**Product**
A bench-top robot that lays beads of two-part adhesive, with two work tables so that one can be loaded while the other is glued.

**Who needs it**
A rental firm that places machines with plastics assemblers for a few months at a time. Crews change often, machines are moved often, and cured adhesive must never cost a workshop visit.

**Work and adhesive**
- Each table holds two mouldings, 362 mm long on one table and 420 mm on the other. Beads run over their full length.
- Either table also takes 10 kg of other fixtures and work.
- Adhesive comes in 490 ml side-by-side cartridges, 10 to 1: bores 60 and 19 mm, centres 49 mm apart, barrels 174 mm long.
- Adhesive pressure: 6 bar. At most 15 ml may stay in the barrels.
- Bead position within 0.3 mm. Moves between beads at 400 mm/s or more.
- A ten-minute pause must not cost a mixer.
- Cartridge and everything the adhesive wets: changed in five minutes, without tools.

**Site**
- Parked for transport, without its hand control: 1,000 mm wide, 1,050 mm deep, 1,350 mm high at most. Mass up to 125 kg.
- 220 V, 50 Hz through an IEC 60320 C14 inlet, 900 W at most. Shop air at 5 to 6 bar.

**Safety**
- The emergency stop cuts the drives, keeps the work held, and does not let the machine restart by itself.
- Nothing raised may drop when power fails.

**Business**
- 120 machines a year.
- Build cost up to 6,500 US dollars, bought parts included.
- The maker builds small automation machines. It has no budget for moulds or press tools, and its longest machining travel is 1,000 mm.

The designer's answer:

**What has to move, and how far**

The long moulding sets the table travel. The needle must reach both ends, 420 mm apart, and the table must then come far enough forward to be loaded clear of it. I give each table 600 mm. At the rear end the needle is 214 mm ahead of the table's middle, 4 mm past the moulding's end. At the front end the nearest moulding end is 176 mm clear of it. Across, the two nests span 400 mm, so the head gets 500 mm. Vertical travel is 200 mm, which puts the raised needle 238 mm above the deck, over mouldings that stand 194 mm high.

One alternative is a gantry that travels over fixed tables. It would carry 22 kg of head and Z unit plus its own beam and columns, over the operator's hands. With a fixed gantry, each table moves alone and comes out to the front. I fix the gantry.

**Belts, because of the price**

Four ball screws would be stiffer, but they cost several times as much as belts and need supports at both ends. The cost limit decides for 15 mm toothed belts and closed-loop NEMA 23 steppers. A 24-tooth pulley gives 72 mm a turn, so 500 mm/s is 417 rpm. At that speed the motor gives about 1.1 N m, or 1.1 / 0.01146 = 96 N; I count on 80 N. The X carriage needs 22 kg × 1.5 m/s² = 33 N, about 45 N with seals and drag chain. A table with its 10 kg needs less.

Z is different. The head weighs 157 N with a full cartridge, and a direct belt's 96 N would not lift it. A first belt from 16 to 48 teeth makes it 288 N before losses. At 300 mm/s, though, this motor turns at 750 rpm; its torque there must still be checked against the 0.7 N m that the lift takes. The motor's 2 N m power-off brake then holds 2 × 3 / 0.01146 = 524 N.

The pusher's screw axis hangs 149 mm ahead of the X carriages, a moment of about 157 × 0.149 = 23 N m. One rail would take that as twist. A second rail on a crossbar 128.5 mm lower turns it into a couple of 182 N. The two rails must agree, so the lower one is tightened as the Z unit is run along it.

**Pushing the adhesive**

The two barrels have 3,111 mm² of bore. An air piston of that area on 5 bar gives 5 bar in the adhesive, short of the 6 bar asked, and its flow would change with viscosity. I use a 16 × 5 ball screw, a 10:1 gearbox and a 60 mm servo, limited to 2 kN: 2,000 / 3,111 = 0.64 MPa, or 6.4 bar. The screw needs about 1.8 N m, so the motor gives only 0.2 N m of its 1.27.

Two 14 mm stainless rods push the pistons 154.5 mm. The thrust runs round a closed loop: thrust plate, cradle, 15 mm backplate, upper bearing block and its cap. The screw is pushed up against that cap, with 500 N on each of its four M3 screws, which 0.6 N m preloads to about 1 kN. The block's thrust acts 25 mm off the backplate, and its two M6 screws sit 14.5 mm from its edge, so they carry 2,000 × 25 / 14.5 / 2 = 1.7 kN each on average, and the one nearer the ball screw 2.1 kN.

The needle must be upright, with its shut-off close above it. With an upright cartridge, the valve's cylinder and the mixer want the same place. I lean the cartridge 30 degrees. The mixer enters the slanted branch of a Y body, and a straight stem comes down the upright one from a 10 mm air cylinder. This also saves about 110 mm of height. The price is that the servo leans far out to the right.

**Keeping cured adhesive out of the machine**

Purging alone would waste adhesive through every pause, so I cool the mixer as well. It lies in an open groove of an aluminium block against a 30 mm thermoelectric element, under an acetal cap that snaps off. A purge cup stands between the tables.

The valve body sits in a forked slide under one knob, and the stem snaps into its coupler. With the lid and cap open and the slide let down 2 mm, cartridge, mixer, body, stem and needle lift out to the front as one.

**Holding the mouldings**

Each moulding lies in two forks, and two tapered pins in its socket set it lengthwise. A 20 mm swing clamp with a 14 mm rod pulls down with 160 mm² × 0.5 MPa = 80 N at 5 bar. It swings over 7.5 mm of drop and meets the work halfway down the next 10 mm. Forks, nest plates and pads are acetal, so they don't mark the mouldings.

**Making 120 a year**

Long pieces with one section are sawn from nine aluminium 6063 profiles: sides, console, columns, beam, Y beds and covers, Z housing and so on. Grooves, ledges and screw bosses come free with the section. Their rail seats are milled, each with its shoulder in the same set-up. The longest piece is 830 mm, inside the machining travel. Most plates and blocks are 6061, milled or sawn from flat bar; flat covers, panels and the side box are laser-cut sheet; rods and pins are turned. Without moulds, the acetal pieces are milled too, so their pockets are shaped for a cutter.

Dowels and diamond pins set the gantry to the base, and the cradle and valve bracket to the backplate. A replaced piece goes back in line.

**Wiring, assembly and service**

Drag chains serve the tables and the X carriage, and a wrapped loom spans from the Z box to the head. Drivers and supplies sit on one bare aluminium tray under the deck, with keyed plugs along its rear edge. With the rear panel and console off, the tray draws out to the front.

Assembly starts with the base and Y units, then the gantry, the wired tray, the console and the Z unit. The head is built on the bench and hung on next; the X chain, air filter and side box follow. The ends of the four open belts are clamped first, and a draw screw then tensions each. The Z motor's short belt is endless, and the motor slides to tension it.

**Check against the brief**

- Mouldings: met for reach, with 4 mm to spare at the long one's front end. Missed for a full-length bead: none can be laid under the clamp's pad, 12 mm at the middle of each. The pad must press beside the bead, at a place on the moulding that has still to be worked out.
- 10 kg a table: met; with under 5 kg of its own, a loaded table needs 15 × 1.5 = 23 N plus drag, of its 80 N, and its four carriages bear 4.61 kN each.
- 6 bar: to be tested. The thrust gives 6.4 bar before friction, which leaves only 133 N for the two pistons' drag.
- Left in the barrels: met; 2.5 mm × 3,111 mm² = 8 ml.
- 400 mm/s: met by the tables and the X carriage, at 500 mm/s, on moves longer than 0.4² / 1.5 = 0.107 m. Missed by the 80 mm step between a table's two mouldings, which peaks at √(0.08 × 1.5) = 0.35 m/s, and by the Z lifts, at 300 mm/s. To ask the buyer: may lifts and short moves stay slower?
- 0.3 mm: to be tested. An encoder count is 72 / 4,000 = 0.018 mm, but belt stretch adds to it.
- Ten-minute pause and five-minute change: to be tested.
- Parked size: met; about 892 × 910 × 1,185 mm, or 940 mm deep with mouldings on the tables.
- Mass: to be checked. It is 112 kg without guard, second brake and slipping coupling, which leaves 13 kg for them.
- Mains and air: met. The three supplies give 550 W, about 650 W at the plug, and the servo's 2 kN × 5 mm/s adds little. At 5 bar the needle valve shuts with 39 N, against 0.64 × 7.1 = 4.5 N on its stem.
- Stop: met. A safety relay drops the drives and the needle valve and waits for a reset; the clamps stay on.
- Nothing drops: met for the head, through the brake. To be tested for the pusher, which has none: its weight of about 20 N puts 0.016 N m on the screw, and the gearbox's friction should hold that. The clamp valves have one coil each, so they must be piped to release without power; the arms then stay up, but clamped work is let go and lies loose in its forks.
- Cost: not costed. Belts, steppers and sawn profiles serve it, but nine extrusion dies must be spread over the machines built. Every part must be priced against the 6,500 dollars, and the maker asked whether it can pay for the dies.

Some weak spots stay open, and the first three could hurt someone. At the right end of its travel the servo and its cable pass about 345 mm outside the column, and the tables have no guard. The machine must bring its own for both, interlocked so that one table can be loaded while the other is glued, and removable for transport. The Z brake sits on the motor, so a broken Z belt would let the head fall. A second brake, shut by springs, must hold the head itself to the Z unit whenever the Z drive is off, and the guard must cut that drive before a hand gets under the head. The servo is far stronger than needed, and only its torque limit protects the cartridge. A slipping coupling must limit the screw as well, at 2.2 N m, so that a tenth of scatter doesn't stop the work. It may then let through 2.42 / 1.8 × 2 = 2.7 kN, or 8.6 bar, and whether cartridge and thrust plate bear that has still to be checked. Under the large barrel, the two nearest thrust-plate screws could see 1,818 × 52 / 9 / 2 = 5.3 kN each on average, and the nearer one 7.3 kN; 2.7 kN would make that 9.8 kN, about an M6 screw's whole preload, so the plate must also be screwed to the backplate. Only the outer clamp of each table reports its grip, and all clamps lose their force if the air fails: the inner clamps need reed switches too, and a pressure switch must stop the program.

The model that follows has none of these changes yet. Next:

1. Draw guard, second brake, slipping coupling and the missing switches, within the 13 kg left; the release waits for them.
2. Find the pad's new place; the release waits for it too.
3. Get the buyer's answer on speed; the release waits for it, and a no means a stronger Z motor and steeper ramps.
4. Fasten the thrust plate better and price the parts; the release waits for both.

design.py (build123d, millimetres) builds the pieces and their assembly, and ends with product, the parts list, where each made piece names the folder of its shop programs. Its other words: bodies: what moves as one, the first standing still; joins: how the copies of a body hold; joints: a tree, each at 0 in the pose drawn; couples: gears, screws, belts and cables; followers: pushed along until they touch; cables: drawn only; order: each copy with the way it comes from, and how far; show: about six seconds of the product at work; beside: lies by the product; slings: cloth or cord fast to two bodies; carries: the load of its use; yearly: how many are made in a year; spec: the ratings, loads, sizes and flows of such a product; drives: what moves each axis; tools: tool points with their payload. Part 1 of 7:

FILE: design.py
"""Benchtop gantry robot with two tables that dispenses two-part adhesive from a tilted, servo-driven cartridge."""

import math
from collections import namedtuple
from functools import cache

from build123d import *


SIDES = (-1, 1)
RIGHT, LEFT, BACK, FRONT, UP, DOWN = (1, 0, 0), (-1, 0, 0), (0, 1, 0), (0, -1, 0), (0, 0, 1), (0, 0, -1)

# ---------------------------------------------------------------- travels
X_RANGE, Y_STROKE, Z_STROKE, PUSHER_RANGE = (-30, 470), 600, 200, (-3, 155)
VALVE_LIFT = 4
CLAMP_SWING, CLAMP_PULL = 7.5, 10  # a clamp's rod drops so far as it swings, and then so far straight down
CLAMP_DROP, CLAMP_MEETS = CLAMP_SWING + CLAMP_PULL, CLAMP_SWING + CLAMP_PULL / 2

# ---------------------------------------------------------------- base: x across, y from the console's seam, z from the bench
BASE_HALF, BASE_L, BASE_Z, DECK_Z = 320, 830, 25, 145
SIDE_T, SIDE_WALL = 30, 3
SIDE_IN = BASE_HALF - SIDE_T
SLOT_Z = (50, 127)
SLOT_W, SLOT_LIP, SLOT_DEEP, SLOT_IN = 8.2, 4.5, 12.2, 15  # groove 8 of 40 mm framing profiles
PORT_X = 297  # screw bosses in the side members
DECK_T, FLOOR_T, REAR_T = 8, 3, 2
DECK_HALF, DECK_UNDER = SIDE_IN - 0.5, DECK_Z - DECK_T
CROSS_Y, CROSS_W, CROSS_H = (75, 375, 670), 30, 20
LEDGE_Z, LEDGE_T, LEDGE_X = DECK_UNDER - CROSS_H, 6, 254
SILL_Z, SILL_T, SILL_X, FLOOR_SCREW_X = BASE_Z + FLOOR_T, 8, 274, 282
FOOT_D, FOOT_X, FOOT_Y, FOOT_STUD, SOLE_T = 46, 297, (44, 786), 14, 15
PLATE_Y, PLATE_Z = (409, 529), (30, 104)  # rating plate
DECK_SOCKET, DECK_AIR = (268, 710), ((266, 730), (261, 748))
CUP_Y, CUP_D, CUP_H, HOLDER_H = 496, 28, 28, 22

CONSOLE_WALL, CONSOLE_END_T, CONSOLE_FACE, CONSOLE_NOSE = 2.5, 2, -52, -67
CONSOLE_SHAPE = [(0, DECK_Z), (-23, DECK_Z, 4), (CONSOLE_NOSE, 101, 4), (CONSOLE_NOSE, 82, 4), (CONSOLE_FACE, 70, 1.5), (CONSOLE_FACE, BASE_Z, 3), (0, BASE_Z)]
CONSOLE_PORTS = ((-21, 139), (-61, 96), (-46, 31))
LUG_T, LUG_Z = 11, (40, 136)
SLOPE = Plane(origin=(0, -43, 125), x_dir=RIGHT, z_dir=(0, -1, 1)).location
FASCIA = Plane(origin=(0, CONSOLE_FACE, 51), x_dir=RIGHT, z_dir=FRONT).location
START_X, BUTTON_X, STOP_X, KEYPAD_X = (-241, 270), (121, 171), 220, -4
ROCKER_X, USB_X, DSUB_X = 238, -161, -238
BUTTON_HOLE, ROCKER_CUT, KEYPAD_CUT, USB_CUT, DSUB_CUT = 22.3, (28.5, 22), (104, 34), (17, 9), (19.4, 11)  # 22 mm pilot devices, USB A, D-sub 9
USB_PITCH, DSUB_PITCH, DSUB_MOUTH, DSUB_RISE, JACK_THREAD, JACK_SEAT = 30, 25, (17, 8), 5, 4, 16  # IEC 60807, shell size E
DIGITS, DIGITS_AT = (32, 16), (-33, 8)

REAR = Plane(origin=(0, BASE_L + REAR_T, 82), x_dir=LEFT, z_dir=BACK).location  # the rear panel and all on it
FAN_X, FAN_S, FAN_T, FAN_PITCH, INLET_X, INLET_CUT = 0, 80, 25, 71.5, -225, (27.5, 32)  # IEC 60320 C14

# The electrics under the deck, on a tray that runs in the side members' grooves. For service the rear panel comes off, which frees the tray;
# the leads and tubes are unplugged at its rear edge, and it is drawn out to the front behind the console. All of it
TRAY_HALF, TRAY_Y, TRAY_T, TRAY_PLAY, TRAY_LIP = SIDE_IN - 1, (100, BASE_L), 5, 0.5, (8, 3)
TRAY_Z = SILL_Z + SILL_T + TRAY_T
SUPPLY_48_AT, SUPPLY_24_AT, SUPPLY_12_AT = Pos(170, 560, TRAY_Z) * Rot(0, 0, -90), Pos(170, 310, TRAY_Z) * Rot(0, 0, -90), Pos(170, 150, TRAY_Z) * Rot(0, 0, 180)
DRIVER_AT = [Pos(x, y, TRAY_Z) for y in (560, 420) for x in (-185, -75)]  # Y1, Y2, X, Z
SERVO_DRIVER_AT, CONTACTOR_AT, RELAY_AT = Pos(45, 540, TRAY_Z), Pos(45, 190, TRAY_Z), Pos(-8, 190, TRAY_Z)
MAINS_STRIP, LINK_STRIP, SERVO_STRIP = Pos(55, 330, TRAY_Z), Pos(-5, 330, TRAY_Z), Pos(-125, 322, TRAY_Z) * Rot(0, 0, 90)
MAINS_FILTER_AT, CLAMP_VALVE_AT = Pos(120, 695, TRAY_Z), [Pos(x, 750, TRAY_Z) for x in (-57, 39)]
MAINS_FILTER = (60, 40, 28)
PLUG_STRIPS, STRIP_SIZE, STRIP_PITCH = [Pos(x, 765, TRAY_Z) for x in (-238, -180, 180)], (26, 92, 14), 18
STRIP_PLUG, MOTOR_PLUG, SERVO_PLUG, PLUG_IN = (20, 13, 16), (18, 11, 14), (18, 14, 8), 6  # hoods of the keyed plugs, and how deep their tongues go
STRIP_WAYS = (("TABLE1", "HOME_X", "SERVO", "Z", "X"), ("HOME_Y1", "Y1", "HOME_Z", "LINK"), ("HOME_Y2", "Y2", "TABLE2", "FAN"))
EARTH_BAR_AT, EARTH_BAR, EARTH_PITCH = Plane(origin=(SIDE_IN, 783, 70), x_dir=BACK, z_dir=LEFT).location, (86, 9, 6.5), 7.5
EARTH_WASHER_T, EARTH_TAG_T = 0.5, 1
BOARD_T, BOARD_POST, BOARD_EDGE = 1.6, 10, 5
MOTION_BOARD, MOTION_AT = (170, 110), Pos(-125, 230, TRAY_Z + BOARD_POST)
MOTION_PLUGS = {
    **{name: (21 * k - 63, 47) for k, name in enumerate(("STEP_Y1", "STEP_X", "STEP_Y2", "STEP_Z"))},
    **{name: (15 * k + 20, 47) for k, name in enumerate(("BRAKE", "CLAMP1", "CLAMP2", "FAN"))},
    **{name: (18 * k - 63, -47) for k, name in enumerate(("PENDANT", "USB", "KEYPAD", "LINK", "START1", "PURGE", "RESET", "START2"))},
    **{name: (-77, 18 * k - 27) for k, name in enumerate(("HOME_Y1", "HOME_X", "HOME_Z", "TABLE1"))},
    **{name: (77, 18 * k - 27) for k, name in enumerate(("STOP", "HOME_Y2", "TABLE2", "POWER"))},
}

# ---------------------------------------------------------------- guides and belt drives
Guide = namedtuple("Guide", "wide high waist pitch screw hole head sink top gap block long body along across deep")
MINI = Guide(15, 10, 12.6, 40, 3, 3.5, 6, 4.5, 16, 4, 32, 42.1, 26.7, 20, 25, 4)  # miniature rail 15
RAIL_15 = Guide(15, 15, 11, 60, 4, 4.5, 7.5, 5.3, 28, 4.3, 34, 61.4, 39.4, 26, 26, 5)
RAIL_20 = Guide(20, 17.5, 14.6, 60, 5, 6, 9.5, 8.5, 30, 4.6, 44, 77.5, 50.5, 36, 32, 6)
MINI_X = 29  # the two miniature rails from their unit's middle
SHOULDER_W, SHOULDER_H = 2.5, 1.5  # the rails lie on milled seats, against shoulders that are milled in the same set-up

# A drive's frame: origin in the middle of the driving pulley, x toward the idler, z along the shaft. All of it
BELT_PITCH, BELT_W, BELT_BACK, BELT_LAND, BELT_TOOTH = 3, 15, 0.8, 0.38, 1.15  # HTD 3M
TEETH, Z_FIRST_TEETH = 24, (48, 16)
PITCH_R = TEETH * BELT_PITCH / (2 * math.pi)
TURN = 360 / (TEETH * BELT_PITCH)  # degrees of a pulley for each mm of belt
FLANGE_T, HUB_L, BELT_PLAY, SHAFT_D = 1.2, 7.5, 1.3, 8
RIM_HALF = (BELT_W + BELT_PLAY) / 2
WHEEL_HALF = RIM_HALF + FLANGE_T
HUB_MID = -WHEEL_HALF - HUB_L / 2
DRIVE_SEAT = 19  # from the belt's middle to the face that carries motor and idler
STEPPER_S, STEPPER_PITCH, STEPPER_PILOT, STEPPER_FLANGE = 56.4, 47.14, 38.1, 5  # NEMA 23
STEPPER_L, BRAKE_L = 85, 40
IDLER_PLATE, IDLER_HALF, IDLER_PLATE_T, IDLER_SCREW, TENSION = (-22, 12), 20, 10, (-8, 14), 3
TENSION_BLOCK, DRAW_Y = (16, 24), 6.5
AXLE_D, CLIP_GROOVE, CLIP_T = 10.5, 7, 0.9  # DIN 6799 size 7
SMALL_BEARING = (8, 16, 5, 10.6)  # 688: bore, outside, width, inner ring
BEARING_PRESS = 0.01  # interference of the small bearings' outer rings
BELT_SQUEEZE = 0.2  # the clamps press the belt's back by so much, which takes out its play
JAW_HALF, JAW_IN, JAW_Z, JAW_SCREW, JAW_GROOVES = 19.5, 4, (-8, 9), (15.5, 7), 13
JAW_OUT, JAW_LUG, PINCH_AT, BELT_PLATE_T = PITCH_R + BELT_BACK, (9, 14), (5.5, 10.8), 4
SENSOR_OFF, SENSOR_PITCH, FIN_T, FIN_HALF = -3, 19, 2.5, 10
BUFFER, BUMPER, BUFFER_H, BUFFER_PLATE, BUFFER_GAP, BUMPER_GAP = (15, 4, 6), (20, 6, 10), 15, 1.5, 2, 1  # diameter, thread and stud; each meets its stop so far past the travel's end

# ---------------------------------------------------------------- Y units: origin on the deck, in the middle of the front end
Y_UNIT_X, Y_HALF, Y_H, Y_L, Y_END_T = 125, 59, 28, 817, 5
Y_UNITS = [Pos(s * Y_UNIT_X, 0, DECK_Z) for s in SIDES]
BED_T, BED_FLOOR, BED_WALL_H, COVER_T = 4, 2, 10, 2
BED_PORT, COVER_PORT, SKIRT = (44, 4.5), (55, 23.5), (51.5, 19.5)
Y_RAIL_L, Y_RAIL_MID, Y_CARRIAGE = 740, 410, 41
Y_MOTOR, Y_SPAN = 791, 765
SENSOR_HOLE, LEAD_HOLE, Z_LEAD_OFF = 36, 6.6, 7  # a home sensor's lead goes through a grommet so far from it
Y_DRIVE = Plane(origin=(0, Y_MOTOR, DRIVE_SEAT - DECK_T), x_dir=FRONT, z_dir=UP).location
TABLE_Y, TABLE_HALF, TABLE_HALF_L, TABLE_Z, TABLE_T = 110, 105, 60, 30, 10
TABLE_TOP, SADDLE_Z, SADDLE_T = TABLE_Z + TABLE_T, BED_T + MINI.top, 5
CHEEK_X, CHEEK_Z, TABLE_SCREW_Y = (61, 73), 7, 31
TABLE_EDGE_HOLES = (-51, -39)
NOSE_Y = (Y_END_T + BUFFER_GAP + BUFFER_H - TABLE_Y, Y_L - Y_END_T - BUFFER_GAP - BUFFER_H - TABLE_Y - Y_STROKE)  # the saddle's noses carry its buffers
NOSE_X, NOSE_ROOT, Y_BUFFER_AT = 38, 65, (44, 16.5)
POST_D, POST_H, POST_AT = 20, 50, (48, 38)
NEST_HALF, NEST_HALF_L, NEST_T = 75, 100, 10
NEST_Z = TABLE_TOP + POST_H
NEST_TOP = NEST_Z + NEST_T
WORK_X, WORK_T, WORK_HALF_L, WORK_KNEE = 40, 10, (181, 210), 44
FORK_Y, FORK_W, FORK_T, FORK_H, FORK_SEAT, FORK_SCREW = 88, 34, 20, 62, 42, 11
PIN_D, PIN_H, PIN_OFF, PIN_Y, SPIGOT_D, SPIGOT_H = 10, 22, 6, 10, 5, 8
PILOT_D, PILOT_H = 10, 2  # posts and pins sit so deep in the nest plate
CLAMP_X, CLAMP_BODY, CLAMP_FLANGE, CLAMP_HOLES, CLAMP_ROD = 89, (25, 32, 65), (30, 52, 10), (9, 20.5), 96
CLAMP_POST_H, CLAMP_ARM, PAD_SCREWS, PAD_TAIL, CLAMP_PORTS = 34, (14, 31, 12), (18, 26), 8, (30, 56)
CLAMP_BORE, CLAMP_ROD_D, CLAMP_POST_D, TANG_W, TANG_H = 20, 14, 10, 8, 3  # the post's tangs key the arm to the rod
TANG_PLAY, TANG_RELIEF = 0.1, 0.3  # the tangs' ends bear on the slots' floors, and the shoulders stand clear
CLAMP_PISTON, CLAMP_THREAD = (40, 50), (CLAMP_ROD - TANG_H - 13, CLAMP_ROD - TANG_H)
CLAMP_GROOVE, REED_SWITCH = (1.5, 4), (2.8, 22)  # depth and width of a cylinder's grooves; height and length of the switch in one
Y_CHAIN_X, Y_CHAIN_W, Y_CHAIN_H, Y_CHAIN_R, Y_CHAIN_PITCH, Y_CHAIN_BEND, Y_CHAIN_LINKS = 283, 26, 15, 24, 18, 123, (2, 31)
Y_BRACKET_Y, BRACKET_T, BRACKET_WAY, BRACKET_SLOT, Y_CHAIN_SCREW = (136, 164), 2, 50, (10, 26), 4.5

# ---------------------------------------------------------------- gantry
COLUMN_T, COLUMN_Y, COLUMN_WALL, COLUMN_GROOVE, GANTRY_Z, CAP_T = 34, (668, 796), 6, 756, 662, 2
COLUMN_OUT = BASE_HALF + COLUMN_T
COLUMN_BOLT_Y, GROMMET_AT, GROMMET_HOLE = (688, 778), (732, 61), 32
BASE_WAY, BEAM_WAY, CAP_WAY_Y, AIR_WAY_Z = (732, 86), (765, 583), 762, 375  # cable ways
BASE_HOLE, LEDGE_HOLE, BRACKET_HOLE, BEAM_HOLE, AIR_HOLE, Z_HOLE, CAP_SLOT = 28, 8.5, 12.5, 18, 10, 24, (20, 36)  # each takes a grommet
BEAM_Z, BEAM_FLANGE, WEB_Y, BEAM_BACK_T = 565, 4, 700, 1.5  # web and rear cover
BEAM_PORTS = [(677, 656), (706, 656), (730, 656), (787, 656), (677, 569), (707, 569), (787, 569)]
COLUMN_WEB = (710, 714)  # backs the beam's middle screws across the hollow
BASE_DOWELS, BEAM_DOWELS = [(y, 33) for y in COLUMN_BOLT_Y], [(WEB_Y + DECK_T / 2, z) for z in (582, 634)]  # they set the gantry square to the base
DIAMOND_LAND, DIAMOND_PLAY, DIAMOND_PRESS = 0.8, 0.06, 0.02  # of each pair of dowels the second is a diamond pin, with a p6 shank
X_COVER_HALF, X_COVER_Y, X_COVER_Z, X_COVER_SCREW = 352, 655, (570, 652), (345, (596, 628))
X_RAIL_L, X_RAIL_Z, X_CARRIAGE, X_BELT_Z, X_MOTOR, X_SPAN = 638, 591, 31, 622, -289, 576
X_DRIVE = Plane(origin=(X_MOTOR, WEB_Y + DECK_T - DRIVE_SEAT, X_BELT_Z), x_dir=RIGHT, z_dir=FRONT).location
X_SENSOR, BUMPER_AT = -250, (686, 642)
CROSSBAR_Y, CROSSBAR_Z, ANGLE_LEG, ANGLE_T, ANGLE_Y = (692, 787), (455, 470), 30, 6, (705, 775)
LOW_RAIL_Z = sum(CROSSBAR_Z) / 2
X_CHAIN_Y, X_CHAIN_W, X_CHAIN_H, X_CHAIN_R, X_CHAIN_PITCH, X_CHAIN_BEND, X_CHAIN_LINKS = 774, 38, 20, 68, 25, 76, (11, 13)
FILTER_AT, FILTER_PLATE_T = Pos(-296, COLUMN_Y[1] + 23, 418), 3

# ---------------------------------------------------------------- Z unit: x from its own middle, y and z as the machine's
CARRIAGE_X = -220
CARRIAGE = Pos(CARRIAGE_X, 0, 0)
Z_HALF, Z_WALL, Z_SPAN_Z, Z_CAP_T = 50, 3, (423, 832), 6
Z_BODY = (Z_SPAN_Z[0] + Z_CAP_T, Z_SPAN_Z[1] - Z_CAP_T)
Z_COVER_Y, Z_COVER_HALF, Z_LIP_Y, Z_BED_Y, Z_BACK_Y = (592, 595), 40, 603, 640, 648
Z_BOX_Y, Z_BOX_Z, Z_BOX_WALL = 740, 668, 6
X_SADDLE_Y, X_CHEEKS = (660.5, WEB_Y - RAIL_15.top), ((558, 568), (654, 664))
X_LUG = ((38, BASE_HALF - BUFFER_H - BUMPER_GAP - CARRIAGE_X - X_RANGE[1]), 694, 636)  # the saddle's lugs meet the bumpers
Z_RAIL_L, Z_RAIL_MID, Z_CARRIAGE, Z_CARRIAGE_MID, Z_SENSOR = 300, (612, 596), 23, (712, 698), (-40, 778)  # left and right
Z_BUFFER_AT, TOE_X = (35, 603), (28, 40)  # two buffers on the foot cap meet the slider's toes, one under the top cap its horn
TOE_Z, HORN_Z = Z_BODY[0] + BUFFER_H + BUFFER_GAP + Z_STROKE, Z_BODY[1] - BUFFER_H - BUFFER_GAP
SLIDER_Y, SLIDER_Z, SLIDER_CHEEK, SLIDER_NOTCH = (597, 609), (660, 779), 41, 771
Z_SHAFT_Y, Z_SHAFT_Z, Z_SPAN, Z_CLAMP_Z, Z_CLAMP_HALF = SLIDER_Y[1] + BELT_BACK + PITCH_R, 801, 355.5, 705, 13.5
Z_DRIVE = Plane(origin=(0, Z_SHAFT_Y, Z_SHAFT_Z), x_dir=DOWN, z_dir=RIGHT).location
SHAFT_BLOCK_T, SHAFT_BLOCK_Y, SHAFT_BLOCK_HALF, SHAFT_BLOCK_SCREW, SHAFT_SHIM = 9, 611, 20, 14, 1.5
Z_MOTOR_SHIFT, Z_IDLER_SHIFT = 3, 1.5  # each way in their slots, to tension the two Z belts
Z_IDLER_X, Z_IDLER_Y, Z_IDLER_HALF, Z_DRAW_AT = (-38, -DRIVE_SEAT), 614, 15, (-33.5, 632)
SHAFT_SEATS = (-WHEEL_HALF - HUB_L - SHAFT_SHIM, WHEEL_HALF + SHAFT_SHIM)
Z_FIRST_X, Z_FIRST_SPAN, Z_MOTOR_Y, Z_WINDOW = 30, 123.55, 701, (741, 819)  # the first belt has 115 teeth
Z_MOTOR_Z = Z_SHAFT_Z - math.sqrt(Z_FIRST_SPAN**2 - (Z_MOTOR_Y - Z_SHAFT_Y) ** 2)
Z_FIRST = Plane(origin=(Z_FIRST_X, Z_SHAFT_Y, Z_SHAFT_Z), x_dir=(0, Z_MOTOR_Y - Z_SHAFT_Y, Z_MOTOR_Z - Z_SHAFT_Z), z_dir=RIGHT).location
Z_MOTOR_AT = Plane(origin=(Z_HALF, Z_MOTOR_Y, Z_MOTOR_Z), x_dir=FRONT, z_dir=LEFT).location
LOOM_HOLE, Z_WAY = (-28, 718), (-16, 808)
ADAPTER_Y, Z_PLATE_Y, Z_PLATE_Z, Z_PLATE_X, Z_PLATE_ROWS = (575, 585), (563, 575), (625, 797), 30, range(672, 773, 25)

# ---------------------------------------------------------------- head: origin on the backplate's face, under the screw, level with the cartridge's foot
HEAD_TILT = 30
HEAD = Pos(-192, 548, 522) * Rot(0, HEAD_TILT, 0)
BACK_X, BACK_T, BACK_TOP, BACK_FOOT, SPARE_HOLE = (-77, 68), 15, 558, -50, (57, -27)
WINDOW_X, WINDOWS = (-27, 35), ((247, 339), (357, 407))
SCREW_Y, SCREW_D, SCREW_LEAD, SCREW_Z = -25, 16, 5, (218, 481)
MOTOR_PLATE_T, MOTOR_PLATE_Y, SERVO_S, SERVO_HOLES, GEAR_RATIO = 15, -55, 60, 24.75, 10  # bolt circle 70, pilot 50
GEARBOX_Z, GEARBOX_L, RING_D, RING_Z, SERVO_L = BACK_TOP + MOTOR_PLATE_T, 82, 61, (20, 43), 95
UPPER_X, UPPER_Y, UPPER_Z, BEARING_CAP_T, BEARING_CAP_D, BEARING_CAP_PCD = (-31, 46), -51, (468, 497), 4, 46, 37
FIXED_BEARING, FLOATING_BEARING = (12, 28, 8, 17.1), (10, 26, 8, 15.1)  # 7001 and 6000
BEARING_NIP = 0.3  # the 7001 pair's outer rings stand so far above the face under their cap
LOCK_NUT_Z, COUPLING_Z, COUPLING_D, COUPLING_L, COUPLING_HUB = 503, 517, 30, 35, 11
LOWER_Z, LOWER_HALF, LOWER_Y, LOWER_STEP = (200, 220), 30, -43, -32.5
PUSH_RAIL_X, PUSH_RAIL_Z, PUSH_CARRIAGE_Z = -56, (208, 488), 432.5
PUSHER_X, PUSHER_Y, PUSHER_Z, PUSHER_EAR = (-78, 37), -60, (398, 449), (-32, 469)
NUT_D, NUT_FLANGE, NUT_PCD = 28, 10, 38  # DIN 69051 form B
ROD_X, ROD_Y, ROD_D, ROD_FOOT, DISC_Z = (-25, 24), -52, 14, 188, 174.5
PUSH_SENSOR_X, PUSH_SENSOR_Z = 49, (424, 268)
BARREL_BORE, BARREL_WALL, BARREL_L = (19, 60), 2, 174  # 490 ml, 10 to 1
CRADLE_X, CRADLE_Z, CRADLE_TOP, LID_Y, LID_R, LID_EDGE = (-82, 60), 150, 164, -88, 8, 3
NECK_D, NECK_RELIEF = 20, (13, 2)  # the cradle's foot is cut back over the cartridge's neck
HINGE_Z, HINGE_K, HINGE_HOLES, LATCH_Z, LATCH_PIVOT, LATCH_HOOK = (41, 149), 4, (6.5, 8), 87, -44, 19.9
THRUST_X, THRUST_Y, THRUST_T = (-57, 60), -79, 21
MIXER_X, MIXER_D, NECK_Z, MIXER_TIP, JUNCTION_Z = -18, 9, -32, -97, -109
LEVER_PIN, BAIL_PIN, BAIL_D = (0, 7), (-6, 6), 2.5
CATCH_T, CATCH_SPRUNG = 0.8, 0.3  # the shut bail bends the catch's hook by so much
JACKET_HALF, JACKET_Z, JACKET_Y, SINK_Y, SINK_Z, COLD_Z = 28, (-98, -50), -46.5, -31, (-101, -28), (-82, -52)
RIB_HALF, RIB_FRONT, CAP_WALL, CAP_FRONT, CAP_REAR, CAP_BARB_Y, CAP_BARB = 6.5, -53, 1.5, -60.5, -42.5, -45, 0.3  # the cold block's rib and the cap that snaps on it
PROBE_AT, CUT_OUT_AT = (MIXER_X, -41, COLD_Z[1]), (MIXER_X + 4.6, SINK_Y + 6, SINK_Z[1] - 1)  # the cooler's thermistor and thermal switch
ELEMENT_T, ELEMENT_ROOM, PAD_T = 3.2, 4, 1  # the thermal pad is squeezed by a fifth
LOOM_X, LOOM_D, CLIP_Z, CLIP_TAB, CLIP_SCREW = 79, 17, (480, 335), 2, 18  # two clips hold the loom behind the backplate's edge
COUPLING_PLUG, COOLER_PLUG_AT, HEAD_PLUG_Z = (7, 22), (-88, BACK_T, 20), 768  # in-line connectors for the cooler's leads and, in the Z box, for the head's cable
PLUG_CLIP = Pos(*COOLER_PLUG_AT) * Pos(0, 0, -7) * Rot(0, 180, 0)
WING_X, WING_Z = 52, (50, 164)  # the Z plate's wing behind the backplate
VALVE_ON_HEAD = Pos(MIXER_X, ROD_Y, JUNCTION_Z) * Rot(0, -HEAD_TILT, 0)  # upright again, origin where the two bores meet
VALVE = HEAD * VALVE_ON_HEAD
VALVE_HALF, SPINE_X, VALVE_ARM_Z, SLIDE_T, SLIDE_TOP, KNOB_Z, STEM_D, STEM_Z, NEEDLE_TIP = 8, (-28, -20), (76, 83), 6, 55, 24, 3, (-8, 62), -54
VALVE_STEP, VALVE_WEB, VALVE_DOWELS = -33, (26, 32), [(x, 73.5) for x in (-20.5, -4.5)]
STEM_NECK, STEM_HEAD, COUPLER_HALF, COUPLER_Z, COUPLER_BARB = 2.2, 2, (4, 3.5), (58, 66, 71), 0.3
VALVE_PORTS = (90, 108)

# ---------------------------------------------------------------- side box and pendant
BOX_PLATE_T, BOX_T, BOX_BEND = 3, 1.5, 1.5
BOX_X, BOX_Y, BOX_Z = (-533, -COLUMN_OUT - BOX_PLATE_T), (661, 828), (143, 443)
BOX_MID = sum(BOX_X) / 2
SCREEN_Z, SCREEN_CUT, GAUGE_Z, GAUGE_D, REGULATOR_Z, REGULATOR_D, LAMP_Z, LAMP_D = 368, (128, 76), 277, 40, 210, 30, 424, 5.5
CLINCH_HOLE = 4.2  # for self-clinching nuts M3
BOX_SOCKET, BOX_GLAND, BOX_WAY = (-495, 698), (-491, 800), (-462, 745)
PUSHER_BOARD = (140, 80)
PUSHER_PLUGS = {"LINK": (-26, -32), "HEAD": (6, -32), "VALVE": (23.5, -32), "STATUS": (42.5, -32), "GLUE": (-33, 32), "TRIGGER": (-13, 32), "LAMP": (7, 32), "SCREEN": (29, 32)}
PUSHER_BOARD_AT = Plane(origin=(BOX_MID, BOX_Y[1] - BOX_T - BOARD_POST, 350), x_dir=RIGHT, z_dir=FRONT).location
NEEDLE_VALVE_AT = Plane(origin=(BOX_MID, BOX_Y[1] - BOX_T, 215), x_dir=RIGHT, z_dir=FRONT).location
GLASS = (96, 55)
PENDANT_AT, PENDANT_L, PENDANT_T = Pos(-197, -114, 0), 259, 24
PENDANT_SCREEN, PENDANT_SCREEN_AT, PENDANT_KEYS, PENDANT_KEYS_AT = (72, 120), (175, 0), (108, 76), (62, 0)
PENDANT_PORT = Plane(origin=(0, 0, PENDANT_T / 2), x_dir=BACK, z_dir=LEFT).location


def on_box(z):
    return Plane(origin=(BOX_MID, BOX_Y[0], z), x_dir=RIGHT, z_dir=FRONT).location


def both(half, middle=0):
    return middle - half, middle + half


def row(pitch, count, middle=0):
    return [middle + (k - (count - 1) / 2) * pitch for k in range(count)]


def rail_holes(guide, length, middle=0):
    return row(guide.pitch, int((length - 12) // guide.pitch) + 1, middle)


def corners(x, y):
    return [(a * x, b * y) for a in SIDES for b in SIDES]


def board_holes(size):
    return corners(size[0] / 2 - BOARD_EDGE, size[1] / 2 - BOARD_EDGE)


def facing(at, way):
    """The place at a point whose z axis points that way."""
    return Plane(origin=at, z_dir=way).location


def spot(frame, *at):
    return tuple(round(v, 3) for v in (frame * Pos(*at)).position)


def heading(frame, way):
    return tuple(round(v, 5) for v in (frame * Pos(*way)).position - frame.position)


# ---------------------------------------------------------------- frames of the repeated units
HERE = Location()
Y_DRIVES = [unit * Y_DRIVE for unit in Y_UNITS]
DRIVES = [*Y_DRIVES, X_DRIVE]
IDLERS = [*(drive * Pos(Y_SPAN, 0, 0) for drive in Y_DRIVES), X_DRIVE * Pos(X_SPAN, 0, 0), CARRIAGE * Z_DRIVE * Pos(Z_SPAN, 0, 0)]
MOTORS = [*(drive * Pos(0, 0, -DRIVE_SEAT) for drive in DRIVES), CARRIAGE * Z_MOTOR_AT]
Y_JAW, X_JAW = Y_DRIVE * Pos(Y_MOTOR - TABLE_Y, 0, 0), X_DRIVE * Pos(CARRIAGE_X - X_MOTOR, 0, 0)
TABLES = [unit * Pos(0, TABLE_Y, 0) for unit in Y_UNITS]
CLAMP_ON_TABLE = [Pos(s * CLAMP_X, 0, TABLE_TOP) for s in SIDES]
JAWS = [*(unit * Y_JAW for unit in Y_UNITS), X_JAW]
CLAMPS = [table * at for table in TABLES for at in CLAMP_ON_TABLE]
REED_SWITCHES = [at * Pos(CLAMP_BODY[0] / 2 - CLAMP_GROOVE[0], 0, sum(CLAMP_PISTON) / 2 - CLAMP_MEETS) for at in (CLAMPS[0], CLAMPS[3] * Rot(0, 0, 180))]
FORK_ON_TABLE = [Pos(x, y, NEST_TOP) for x, y in corners(WORK_X, FORK_Y)]
BUFFERS_ON_TABLE = [facing((x, y, Y_BUFFER_AT[1]), way) for y, way in zip(NOSE_Y, (FRONT, BACK)) for x in both(Y_BUFFER_AT[0])]
Z_BUFFERS = [*(facing((x, Z_BUFFER_AT[1], Z_BODY[0]), UP) for x in both(Z_BUFFER_AT[0])), facing((-Z_BUFFER_AT[0], Z_BUFFER_AT[1], Z_BODY[1]), DOWN)]
BUMPERS = [facing((s * BASE_HALF, *BUMPER_AT), (-s, 0, 0)) for s in SIDES]
Y_SENSOR = Pos(SENSOR_OFF, TABLE_Y, BED_FLOOR) * Rot(0, 0, 90)
SENSORS = [
    *(unit * Y_SENSOR for unit in Y_UNITS),
    Plane(origin=(X_SENSOR, WEB_Y, X_BELT_Z + SENSOR_OFF), x_dir=RIGHT, z_dir=FRONT).location,
    CARRIAGE * Plane(origin=(Z_SENSOR[0], Z_BED_Y, Z_SENSOR[1]), x_dir=UP, z_dir=FRONT).location,
    *(HEAD * Plane(origin=(PUSH_SENSOR_X, 0, z), x_dir=way, z_dir=FRONT).location for z, way in zip(PUSH_SENSOR_Z, (DOWN, UP))),
]
LEAD_WAYS = [at * Pos(SENSOR_HOLE, -off, 0) for at, off in zip(SENSORS, (0, 0, 0, Z_LEAD_OFF))]
HINGES = [HEAD * Plane(origin=(CRADLE_X[0], ROD_Y, z), x_dir=FRONT, z_dir=LEFT).location for z in HINGE_Z]
LATCH = HEAD * Plane(origin=(CRADLE_X[1], LATCH_PIVOT, LATCH_Z), x_dir=FRONT, z_dir=RIGHT).location
SPINDLE, OUTLET = HEAD * Pos(0, SCREW_Y, 0), HEAD * Pos(MIXER_X, ROD_Y, 0)
GEARBOX = SPINDLE * Pos(0, 0, GEARBOX_Z)
SERVO = GEARBOX * Pos(0, 0, GEARBOX_L)
Y_CHAINS = [Plane(origin=(s * Y_CHAIN_X, Y_CHAIN_BEND, DECK_Z), x_dir=BACK, z_dir=UP).location for s in SIDES]
X_CHAIN = Plane(origin=(X_CHAIN_BEND, X_CHAIN_Y, GANTRY_Z), x_dir=LEFT, z_dir=UP).location
Y_CHAIN_TOP, X_CHAIN_TOP = 2 * Y_CHAIN_R + Y_CHAIN_H, 2 * X_CHAIN_R + X_CHAIN_H
CHAIN_FOOT = 2.5  # thickness of the chains' end plates
Z_CARRIAGE_AT = [(x, z) for x, middle in zip(both(MINI_X), Z_CARRIAGE_MID) for z in both(Z_CARRIAGE, middle)]
EARTHS = [  # each takes one wire; x runs along the tag
    Plane(origin=at, x_dir=along, z_dir=out).location for at, along, out in (
        ((205, 700, TRAY_Z), RIGHT, UP), ((100, 395, TRAY_Z), FRONT, UP),  # tray: from the earth bar, and on to the mains strip
        ((205, CROSS_Y[2], LEDGE_Z), RIGHT, DOWN), ((Y_UNIT_X, 725, DECK_UNDER), RIGHT, DOWN), ((-SIDE_IN, 800, 70), UP, RIGHT),  # cross member, deck, left side
        ((-180, WEB_Y + DECK_T, 612), LEFT, BACK), ((CARRIAGE_X - 32, Z_BOX_Y, 765), UP, BACK),  # beam, Z box
        ((258, BASE_L, 70), UP, FRONT), ((200, -22, BASE_Z + CONSOLE_WALL), BACK, UP))]  # rear panel, console
ON_TRAY, ON_CROSS, ON_DECK, ON_SIDE, ON_BEAM, ON_Z_BOX = (0, 1), (2,), (3,), (4,), (5,), (6,)

# ---------------------------------------------------------------- screws
# Screws and threaded ends in whatever turns or travels go in with medium thread locker, except in plastics.
PITCH = {2: 0.4, 3: 0.5, 4: 0.7, 5: 0.8, 6: 1, 8: 1.25}
CLEARANCE = {2: 2.4, 3: 3.4, 4: 4.5, 5: 5.5, 6: 6.6, 8: 9}
COUNTERBORE = {3: 6.5, 4: 7.5, 5: 10, 6: 11}
STANDARD = {"Cap": "ISO4762", "Button": "ISO7380", "Sunk": "ISO10642", "Pan": "ISO7045", "Hex": "ISO4017"}
FITTED = {}  # name of a screw: the place and body of each copy


class Screws:
    """Like screws that do one job. at: the seats of their heads in a unit's frame; out: the way toward the driver;
    grip: what they clamp; frames: where that unit stands; body: what they move with, one for all frames or one for each."""

    def __init__(self, head, d, length, at, out, grip, frames=(HERE,), body="frame"):
        self.head, self.d, self.length, self.out, self.grip, self.frames = head, d, length, out, grip, list(frames)
        self.seats = [facing(p, out) for p in at]
        name = f"{head} screw M{d}x{length}"
        fitted = FITTED.setdefault(name, [])
        self.names = []
        for frame, on in zip(frames, [body] * len(frames) if isinstance(body, str) else body):
            self.names.append([f"{name}-{len(fitted) + k + 1}" for k in range(len(at))])
            fitted += [(frame * seat, on) for seat in self.seats]

    def places(self, within, only):
        """The seats in the frame of a piece that stands at within, for the units numbered in only."""
        if within is None:
            return self.seats
        return [within.inverse() * self.frames[k] * seat for k in only or range(len(self.frames)) for seat in self.seats]

    def far_side(self):
        """Where their nuts stand, in the product."""
        return [frame * seat * Pos(0, 0, -self.grip) * Rot(180, 0, 0) for frame in self.frames for seat in self.seats]

    def step(self, *only):
        """The step of the order that puts them in."""
        only = only or range(len(self.frames))
        return {"put": [n for k in only for n in self.names[k]], "from": heading(self.frames[only[0]], self.out), "travel": self.length + 1}

    def steps_round(self):
        """For screws under an overhang: each is brought in from the side."""
        frame = self.frames[0]
        return [{"put": [name], "path": [heading(frame, Vector(self.out) * (self.length + 1)), heading(frame, (math.copysign(20, seat.position.X), 0, 0))]} for name, seat in zip(self.names[0], self.seats)]


ON_TABLES, ON_CLAMPS = ("table 1", "table 2"), ("clamp 1", "clamp 2", "clamp 3", "clamp 4")
ON_CARRIAGE, ON_SLIDE = dict(frames=[CARRIAGE], body="carriage"), dict(frames=[CARRIAGE], body="head")
ON_HEAD, ON_PUSHER = dict(frames=[HEAD], body="head"), dict(frames=[HEAD], body="pusher")
OUTWARD = {-1: LEFT, 1: RIGHT}
CONSOLE_OUT = BASE_HALF + CONSOLE_END_T

# base
S_CROSS = {s: Screws("Cap", 6, 16, [(s * (LEDGE_X + 8), y, LEDGE_Z - LEDGE_T) for y in CROSS_Y], DOWN, LEDGE_T) for s in SIDES}
S_DECK = Screws("Sunk", 6, 20, [(s * Y_UNIT_X + x, 0, DECK_Z) for s in SIDES for x in both(45)], UP, DECK_T, [Pos(0, y, 0) for y in CROSS_Y])
S_FLOOR = {s: Screws("Button", 5, 10, [(s * FLOOR_SCREW_X, y, BASE_Z) for y in row(200, 4, BASE_L / 2)], DOWN, FLOOR_T) for s in SIDES}
S_REAR = {s: Screws("Pan", 4, 12, [(s * PORT_X, BASE_L + REAR_T, z) for z in SLOT_Z], BACK, REAR_T) for s in SIDES}
S_LUG = {s: Screws("Cap", 4, 20, [(s * PORT_X, -LUG_T, z) for z in SLOT_Z], FRONT, LUG_T) for s in SIDES}
S_END_TO_LUG = {s: Screws("Pan", 4, 12, [(s * CONSOLE_OUT, -LUG_T / 2, z) for z in (57, 117)], OUTWARD[s], CONSOLE_END_T) for s in SIDES}
S_END_TO_CONSOLE = {s: Screws("Pan", 4, 12, [(s * CONSOLE_OUT, y, z) for y, z in CONSOLE_PORTS], OUTWARD[s], CONSOLE_END_T) for s in SIDES}
S_RATING = Screws("Pan", 3, 6, [(-BASE_HALF - 1, y, z) for y in (PLATE_Y[0] + 5, PLATE_Y[1] - 5) for z in (PLATE_Z[0] + 5, PLATE_Z[1] - 5)], LEFT, 1)
S_USB = Screws("Pan", 3, 8, [(x, 0, 0) for x in both(USB_PITCH / 2, USB_X)], UP, CONSOLE_WALL, [FASCIA])
JACK_POSTS = [FASCIA * Pos(x, 0, 0) for x in both(DSUB_PITCH / 2, DSUB_X)]
S_FAN = Screws("Pan", 4, 35, [(FAN_X + x, y, 0) for x, y in corners(FAN_PITCH / 2, FAN_PITCH / 2)], UP, REAR_T + FAN_T, [REAR])
S_HOLDER = Screws("Cap", 4, 30, [(x, CUP_Y + 27, DECK_Z + HOLDER_H) for x in both(11)], UP, HOLDER_H)
S_PINCH = Screws("Cap", 3, 25, [(-19.5, CUP_Y - 14, DECK_Z + z) for z in (6, 16)], FRONT, 15)
# electrics
S_TRAY = Screws("Pan", 3, 12, [(x, BASE_L + REAR_T, TRAY_Z - TRAY_T / 2) for x in both(210)], BACK, REAR_T)
S_SUPPLY_48 = Screws("Pan", 4, 10, [(x, y, -TRAY_T) for x, y in corners(75, 25)], DOWN, TRAY_T, [SUPPLY_48_AT])
S_SUPPLY_24 = Screws("Pan", 3, 8, [(x, y, -TRAY_T) for x, y in corners(58.5, 38.5)], DOWN, TRAY_T, [SUPPLY_24_AT])
S_SUPPLY_12 = Screws("Pan", 3, 8, [(x, y, -TRAY_T) for x, y in corners(37, 31)], DOWN, TRAY_T, [SUPPLY_12_AT])
S_DRIVER = Screws("Pan", 4, 8, [(0, y, 3) for y in both(56)], UP, 3, DRIVER_AT)
S_SERVO_DRIVER = Screws("Pan", 4, 8, [(0, y, 3) for y in both(80)], UP, 3, [SERVO_DRIVER_AT])
S_CONTACTOR = Screws("Pan", 4, 8, [(0, y, 3) for y in both(40)], UP, 3, [CONTACTOR_AT])
S_RELAY = Screws("Pan", 4, 8, [(0, y, 3) for y in both(52)], UP, 3, [RELAY_AT])
S_PLUG_STRIP = Screws("Pan", 4, 8, [(0, y, 3) for y in both(52)], UP, 3, PLUG_STRIPS)
S_EARTH_BAR = Screws("Pan", 4, 12, [(x, 0, EARTH_BAR[2]) for x in both(EARTH_BAR[0] / 2 - 4.5)], UP, EARTH_BAR[2], [EARTH_BAR_AT])
S_STRIP = Screws("Pan", 4, 8, [(0, y, 3) for y in both(64)], UP, 3, [MAINS_STRIP, LINK_STRIP, SERVO_STRIP])
S_MAINS_FILTER = Screws("Pan", 4, 8, [(x, 0, 3) for x in both(37)], UP, 3, [MAINS_FILTER_AT])
EARTH_GRIP, SOLENOID_H, SOLENOID_HOLES = EARTH_WASHER_T + EARTH_TAG_T, 22, ((-20, -10), (0, 10))
S_EARTH = Screws("Pan", 4, 8, [(0, 0, EARTH_GRIP)], UP, EARTH_GRIP, EARTHS[:7], ["frame"] * 6 + ["carriage"])
S_EARTH_STUDS = [Screws("Pan", 4, 8, [(0, 0, -t)], DOWN, t + EARTH_GRIP, [at]) for at, t in zip(EARTHS[7:], (REAR_T, CONSOLE_WALL))]
S_SOLENOID = Screws("Cap", 3, 25, [(x, y, SOLENOID_H) for x, y in SOLENOID_HOLES], UP, SOLENOID_H, CLAMP_VALVE_AT)
S_BOX_SOLENOID = Screws("Pan", 3, 30, [(x, y, -BOX_T) for x, y in SOLENOID_HOLES], DOWN, BOX_T + SOLENOID_H, [NEEDLE_VALVE_AT])
S_BOX_SPACER = Screws("Pan", 3, 6, [(x, y, -BOARD_POST - BOX_T) for x, y in board_holes(PUSHER_BOARD)], DOWN, BOX_T, [PUSHER_BOARD_AT])
S_MOTION_BOARD = Screws("Pan", 3, 6, [(x, y, BOARD_T) for x, y in board_holes(MOTION_BOARD)], UP, BOARD_T, [MOTION_AT])
S_PUSHER_BOARD = Screws("Pan", 3, 6, [(x, y, BOARD_T) for x, y in board_holes(PUSHER_BOARD)], UP, BOARD_T, [PUSHER_BOARD_AT])
# belt drives
MOTOR_HOLES = [(x, y, -STEPPER_FLANGE) for x, y in corners(STEPPER_PITCH / 2, STEPPER_PITCH / 2)]
S_MOTOR = Screws("Cap", 4, 12, MOTOR_HOLES, DOWN, STEPPER_FLANGE, MOTORS[:3])
S_Z_MOTOR = Screws("Cap", 4, 16, MOTOR_HOLES, DOWN, STEPPER_FLANGE + Z_BOX_WALL, MOTORS[3:], "carriage")
S_IDLER = Screws("Cap", 4, 16, [(IDLER_SCREW[0], y, -DRIVE_SEAT - IDLER_PLATE_T) for y in both(IDLER_SCREW[1])], DOWN, IDLER_PLATE_T, IDLERS[:3])
S_TENSION_BLOCK = Screws("Cap", 4, 16, [(sum(TENSION_BLOCK) / 2, y, -DRIVE_SEAT - IDLER_PLATE_T) for y in both(IDLER_SCREW[1])], DOWN, IDLER_PLATE_T, IDLERS[:3])
S_DRAW = Screws("Hex", 4, 20, [(TENSION_BLOCK[1], DRAW_Y, -DRIVE_SEAT - IDLER_PLATE_T / 2)], RIGHT, TENSION_BLOCK[1] - IDLER_PLATE[1], IDLERS[:3])
S_AXLE = Screws("Cap", 5, 16, [(0, 0, -DRIVE_SEAT - IDLER_PLATE_T)], DOWN, IDLER_PLATE_T, IDLERS, ["frame"] * 3 + ["carriage"])
SENSOR_HOLES = [(x, 0, 3) for x in both(SENSOR_PITCH / 2)]
S_Y_SENSOR = Screws("Pan", 3, 10, SENSOR_HOLES, UP, 3 + BED_FLOOR, SENSORS[:2])
S_SENSOR = Screws("Pan", 3, 10, SENSOR_HOLES, UP, 3, SENSORS[2:], ["frame", "carriage", "head", "head"])
JAW_HOLES = [(x, JAW_SCREW[1]) for x in both(JAW_SCREW[0])]
S_BELT = Screws("Cap", 3, 12, [(x, JAW_IN, PINCH_AT[1]) for x in both(PINCH_AT[0])], FRONT, JAW_OUT - JAW_IN, JAWS, [*ON_TABLES, "carriage"])
S_Y_JAW = Screws("Sunk", 3, 12, [(x, y, JAW_Z[1] + SADDLE_T) for x, y in JAW_HOLES], UP, SADDLE_T, JAWS[:2], ON_TABLES)
S_X_JAW = Screws("Cap", 3, 20, [(x, y, JAW_Z[1] + 13) for x, y in JAW_HOLES], UP, 13, [X_JAW], "carriage")
# Y units and tables
MINI_SEAT = MINI.high - MINI.sink
S_Y_RAIL = Screws("Cap", 3, 16, [(x, y, BED_T + MINI_SEAT) for x in both(MINI_X) for y in rail_holes(MINI, Y_RAIL_L, Y_RAIL_MID)], UP, MINI_SEAT + BED_T, Y_UNITS)
Y_ENDS = [Pos(0, 0, 0), Pos(0, Y_L, 0) * Rot(0, 0, 180)]
S_Y_END = Screws("Sunk", 3, 12, [(s * x, 0, z) for x, z in (BED_PORT, COVER_PORT) for s in SIDES], FRONT, Y_END_T, [unit * end for unit in Y_UNITS for end in Y_ENDS])
S_Y_SADDLE = Screws("Sunk", 3, 8, [(x + u, y + v, SADDLE_Z + SADDLE_T) for x, y in corners(MINI_X, Y_CARRIAGE) for u, v in corners(MINI.across / 2, MINI.along / 2)], UP, SADDLE_T, TABLES, ON_TABLES)
S_TABLE = Screws("Cap", 5, 16, [(x, y, TABLE_TOP - 5.5) for x, y in corners(sum(CHEEK_X) / 2, TABLE_SCREW_Y)], UP, TABLE_T - 5.5, TABLES, ON_TABLES)
S_POST_FOOT = Screws("Sunk", 6, 20, [(x, y, TABLE_Z) for x, y in corners(*POST_AT)], DOWN, TABLE_T, TABLES, ON_TABLES)
S_POST_HEAD = Screws("Cap", 4, 16, [(x, y, NEST_TOP - 4.5) for x, y in corners(*POST_AT)], UP, NEST_T - 4.5 - PILOT_H, TABLES, ON_TABLES)
S_FORK = Screws("Sunk", 4, 20, [(x + u, y, NEST_Z) for x, y in corners(WORK_X, FORK_Y) for u in both(FORK_SCREW)], DOWN, NEST_T, TABLES, ON_TABLES)
PINS_AT = corners(WORK_X + PIN_OFF, PIN_Y)
S_PIN = Screws("Cap", 4, 16, [(x, y, NEST_Z) for x, y in PINS_AT], DOWN, NEST_T - PILOT_H, TABLES, ON_TABLES)
S_CLAMP = Screws("Cap", 4, 12, [(x, y, CLAMP_FLANGE[2] - 4.5) for x, y in corners(*CLAMP_HOLES)], UP, CLAMP_FLANGE[2] - 4.5, CLAMPS, [on for on in ON_TABLES for s in SIDES])
ARM_Z = CLAMP_ROD + CLAMP_POST_H
S_ARM = Screws("Cap", 5, 55, [(0, 0, ARM_Z + CLAMP_ARM[2] - 5)], UP, CLAMP_ARM[2] - 5 + CLAMP_POST_H + TANG_H, CLAMPS, ON_CLAMPS)

S_PAD = Screws("Cap", 3, 12, [(0, y, ARM_Z - PAD_TAIL + 3) for y in PAD_SCREWS], DOWN, PAD_TAIL - 3, CLAMPS, ON_CLAMPS)
Y_BRACKETS = [Pos(s * (Y_UNIT_X + TABLE_HALF), sum(Y_BRACKET_Y) / 2, DECK_Z) * Rot(0, 0, 90 - s * 90) for s in SIDES]
S_Y_BRACKET = Screws("Pan", 3, 10, [(BRACKET_T, y, TABLE_Z + TABLE_T / 2) for y in both(BRACKET_SLOT[0])], RIGHT, BRACKET_T, Y_BRACKETS, ON_TABLES)
S_Y_CHAIN_FOOT = Screws("Pan", 3, 8, [((Y_CHAIN_LINKS[1] - 0.5) * Y_CHAIN_PITCH, y, CHAIN_FOOT) for y in both(3.2)], UP, CHAIN_FOOT, Y_CHAINS)
S_Y_CHAIN_HEAD = Screws("Cap", 3, 8, [(x, 0, Y_CHAIN_TOP + BRACKET_T) for x in both(Y_CHAIN_SCREW, (Y_CHAIN_LINKS[0] - 0.5) * Y_CHAIN_PITCH)], UP, BRACKET_T + CHAIN_FOOT, Y_CHAINS, ON_TABLES)
# gantry
S_COLUMN = {s: Screws("Cap", 8, 16, [(s * (BASE_HALF + COLUMN_WALL), y, z) for y in COLUMN_BOLT_Y for z in SLOT_Z], OUTWARD[s], COLUMN_WALL) for s in SIDES}
S_BEAM = {s: Screws("Button", 4, 45, [(s * COLUMN_OUT, y, z) for y, z in BEAM_PORTS], OUTWARD[s], COLUMN_T) for s in SIDES}
S_COLUMN_CAP = {s: Screws("Pan", 3, 8, [(s * (BASE_HALF + COLUMN_T / 2), y, GANTRY_Z) for y in (COLUMN_Y[0] + 3, COLUMN_Y[1] - 3)], UP, CAP_T) for s in SIDES}
S_X_COVER = {s: Screws("Button", 4, 20, [(s * X_COVER_SCREW[0], X_COVER_Y, z) for z in X_COVER_SCREW[1]], FRONT, COLUMN_Y[0] - X_COVER_Y) for s in SIDES}
S_BEAM_BACK = Screws("Pan", 3, 8, [(x, COLUMN_Y[1] + BEAM_BACK_T, z) for x in row(290, 3) for z in (BEAM_Z + 4, GANTRY_Z - 5)], BACK, BEAM_BACK_T)
RAIL_15_SEAT = RAIL_15.high - RAIL_15.sink
S_X_RAIL = Screws("Cap", 4, 16, [(x, WEB_Y - RAIL_15_SEAT, X_RAIL_Z) for x in rail_holes(RAIL_15, X_RAIL_L)], FRONT, RAIL_15_SEAT)
S_LOW_RAIL = Screws("Cap", 4, 16, [(x, CROSSBAR_Y[0] - RAIL_15_SEAT, LOW_RAIL_Z) for x in rail_holes(RAIL_15, X_RAIL_L)], FRONT, RAIL_15_SEAT)
ANGLES = [Pos(s * BASE_HALF, sum(ANGLE_Y) / 2, CROSSBAR_Z[0]) * Rot(0, 0, 90 - s * 90) for s in SIDES]
S_ANGLE = Screws("Cap", 5, 12, [(-ANGLE_T, y, -20) for y in both(20)], LEFT, ANGLE_T, ANGLES)
S_CROSSBAR = Screws("Cap", 5, 16, [(-20, y, -ANGLE_T) for y in both(20)], DOWN, ANGLE_T, ANGLES)
S_X_CHAIN_FOOT = Screws("Pan", 3, 6, [((X_CHAIN_LINKS[1] - 0.5) * X_CHAIN_PITCH, y, CHAIN_FOOT) for y in both(5)], UP, CHAIN_FOOT, [X_CHAIN])
S_X_CHAIN_HEAD = Screws("Cap", 3, 8, [((X_CHAIN_LINKS[0] - 0.5) * X_CHAIN_PITCH, y, X_CHAIN_TOP + BRACKET_T) for y in both(5)], UP, BRACKET_T + CHAIN_FOOT, [X_CHAIN], "carriage")
S_FILTER_PLATE = Screws("Cap", 4, 8, [(-BASE_HALF - COLUMN_T / 2, COLUMN_Y[1] + FILTER_PLATE_T, z) for z in both(12, FILTER_AT.position.Z)], BACK, FILTER_PLATE_T)
S_FILTER = Screws("Pan", 4, 12, [(x, -20 - FILTER_PLATE_T, 0) for x in both(11)], FRONT, FILTER_PLATE_T, [FILTER_AT])
# X carriage and Z unit
S_X_SADDLE = Screws("Cap", 4, 12, [(x + u, X_SADDLE_Y[0] + 4, X_RAIL_Z + v) for x in both(X_CARRIAGE) for u, v in corners(RAIL_15.along / 2, RAIL_15.across / 2)], FRONT, X_SADDLE_Y[1] - X_SADDLE_Y[0] - 4, **ON_CARRIAGE)
S_HOUSING = Screws("Cap", 5, 16, [(x, Z_BED_Y + 2, sum(cheek) / 2) for x in both(14) for cheek in X_CHEEKS], FRONT, Z_BACK_Y - Z_BED_Y - 2, **ON_CARRIAGE)
LOW_CARRIAGE_Y = CROSSBAR_Y[0] - RAIL_15.top
S_LOW_CARRIAGE = Screws("Cap", 4, 25, [(u, Z_BED_Y + 3.5, LOW_RAIL_Z + v) for u, v in corners(RAIL_15.along / 2, RAIL_15.across / 2)], FRONT, LOW_CARRIAGE_Y - Z_BED_Y - 3.5, **ON_CARRIAGE)
S_Z_RAIL = Screws("Cap", 3, 12, [(x, Z_BED_Y - MINI_SEAT, z) for x, middle in zip(both(MINI_X), Z_RAIL_MID) for z in rail_holes(MINI, Z_RAIL_L, middle)], FRONT, MINI_SEAT, **ON_CARRIAGE)
S_Z_BOX = Screws("Cap", 4, 12, [(x, Z_BED_Y + 3, z) for x in both(43) for z in (680, 730)], FRONT, Z_BACK_Y - Z_BED_Y - 3, **ON_CARRIAGE)
S_Z_IDLER = Screws("Cap", 4, 35, [(-DRIVE_SEAT - IDLER_PLATE_T / 2, Z_IDLER_Y, z) for z in both(9, Z_SHAFT_Z - Z_SPAN)], FRONT, Z_BED_Y - Z_IDLER_Y, **ON_CARRIAGE)
S_Z_DRAW = Screws("Sunk", 4, 16, [(*Z_DRAW_AT, Z_SPAN_Z[0])], DOWN, Z_CAP_T + Z_IDLER_SHIFT, **ON_CARRIAGE)
SHAFT_BLOCKS = [CARRIAGE * Pos(x, Z_SHAFT_Y, Z_SHAFT_Z) * Rot(0, turn, 0) for x, turn in zip(SHAFT_SEATS, (180, 0))]
S_SHAFT_BLOCK = Screws("Cap", 4, 35, [(SHAFT_BLOCK_T / 2, SHAFT_BLOCK_Y - Z_SHAFT_Y, z) for z in both(SHAFT_BLOCK_SCREW)], FRONT, Z_BED_Y - SHAFT_BLOCK_Y, SHAFT_BLOCKS, "carriage")
Z_PORT_Y, Z_BOX_PORTS = (Z_BED_Y + Z_BACK_Y) / 2, [(x, Z_BOX_Y - 6) for x in both(Z_HALF - 6)]
S_Z_FOOT = Screws("Sunk", 4, 16, [(x, Z_PORT_Y, Z_SPAN_Z[0]) for x in both(40)], DOWN, Z_CAP_T, **ON_CARRIAGE)
S_Z_TOP = Screws("Sunk", 4, 16, [(x, Z_PORT_Y, Z_SPAN_Z[1]) for x in (-40, 0)], UP, Z_CAP_T, **ON_CARRIAGE)
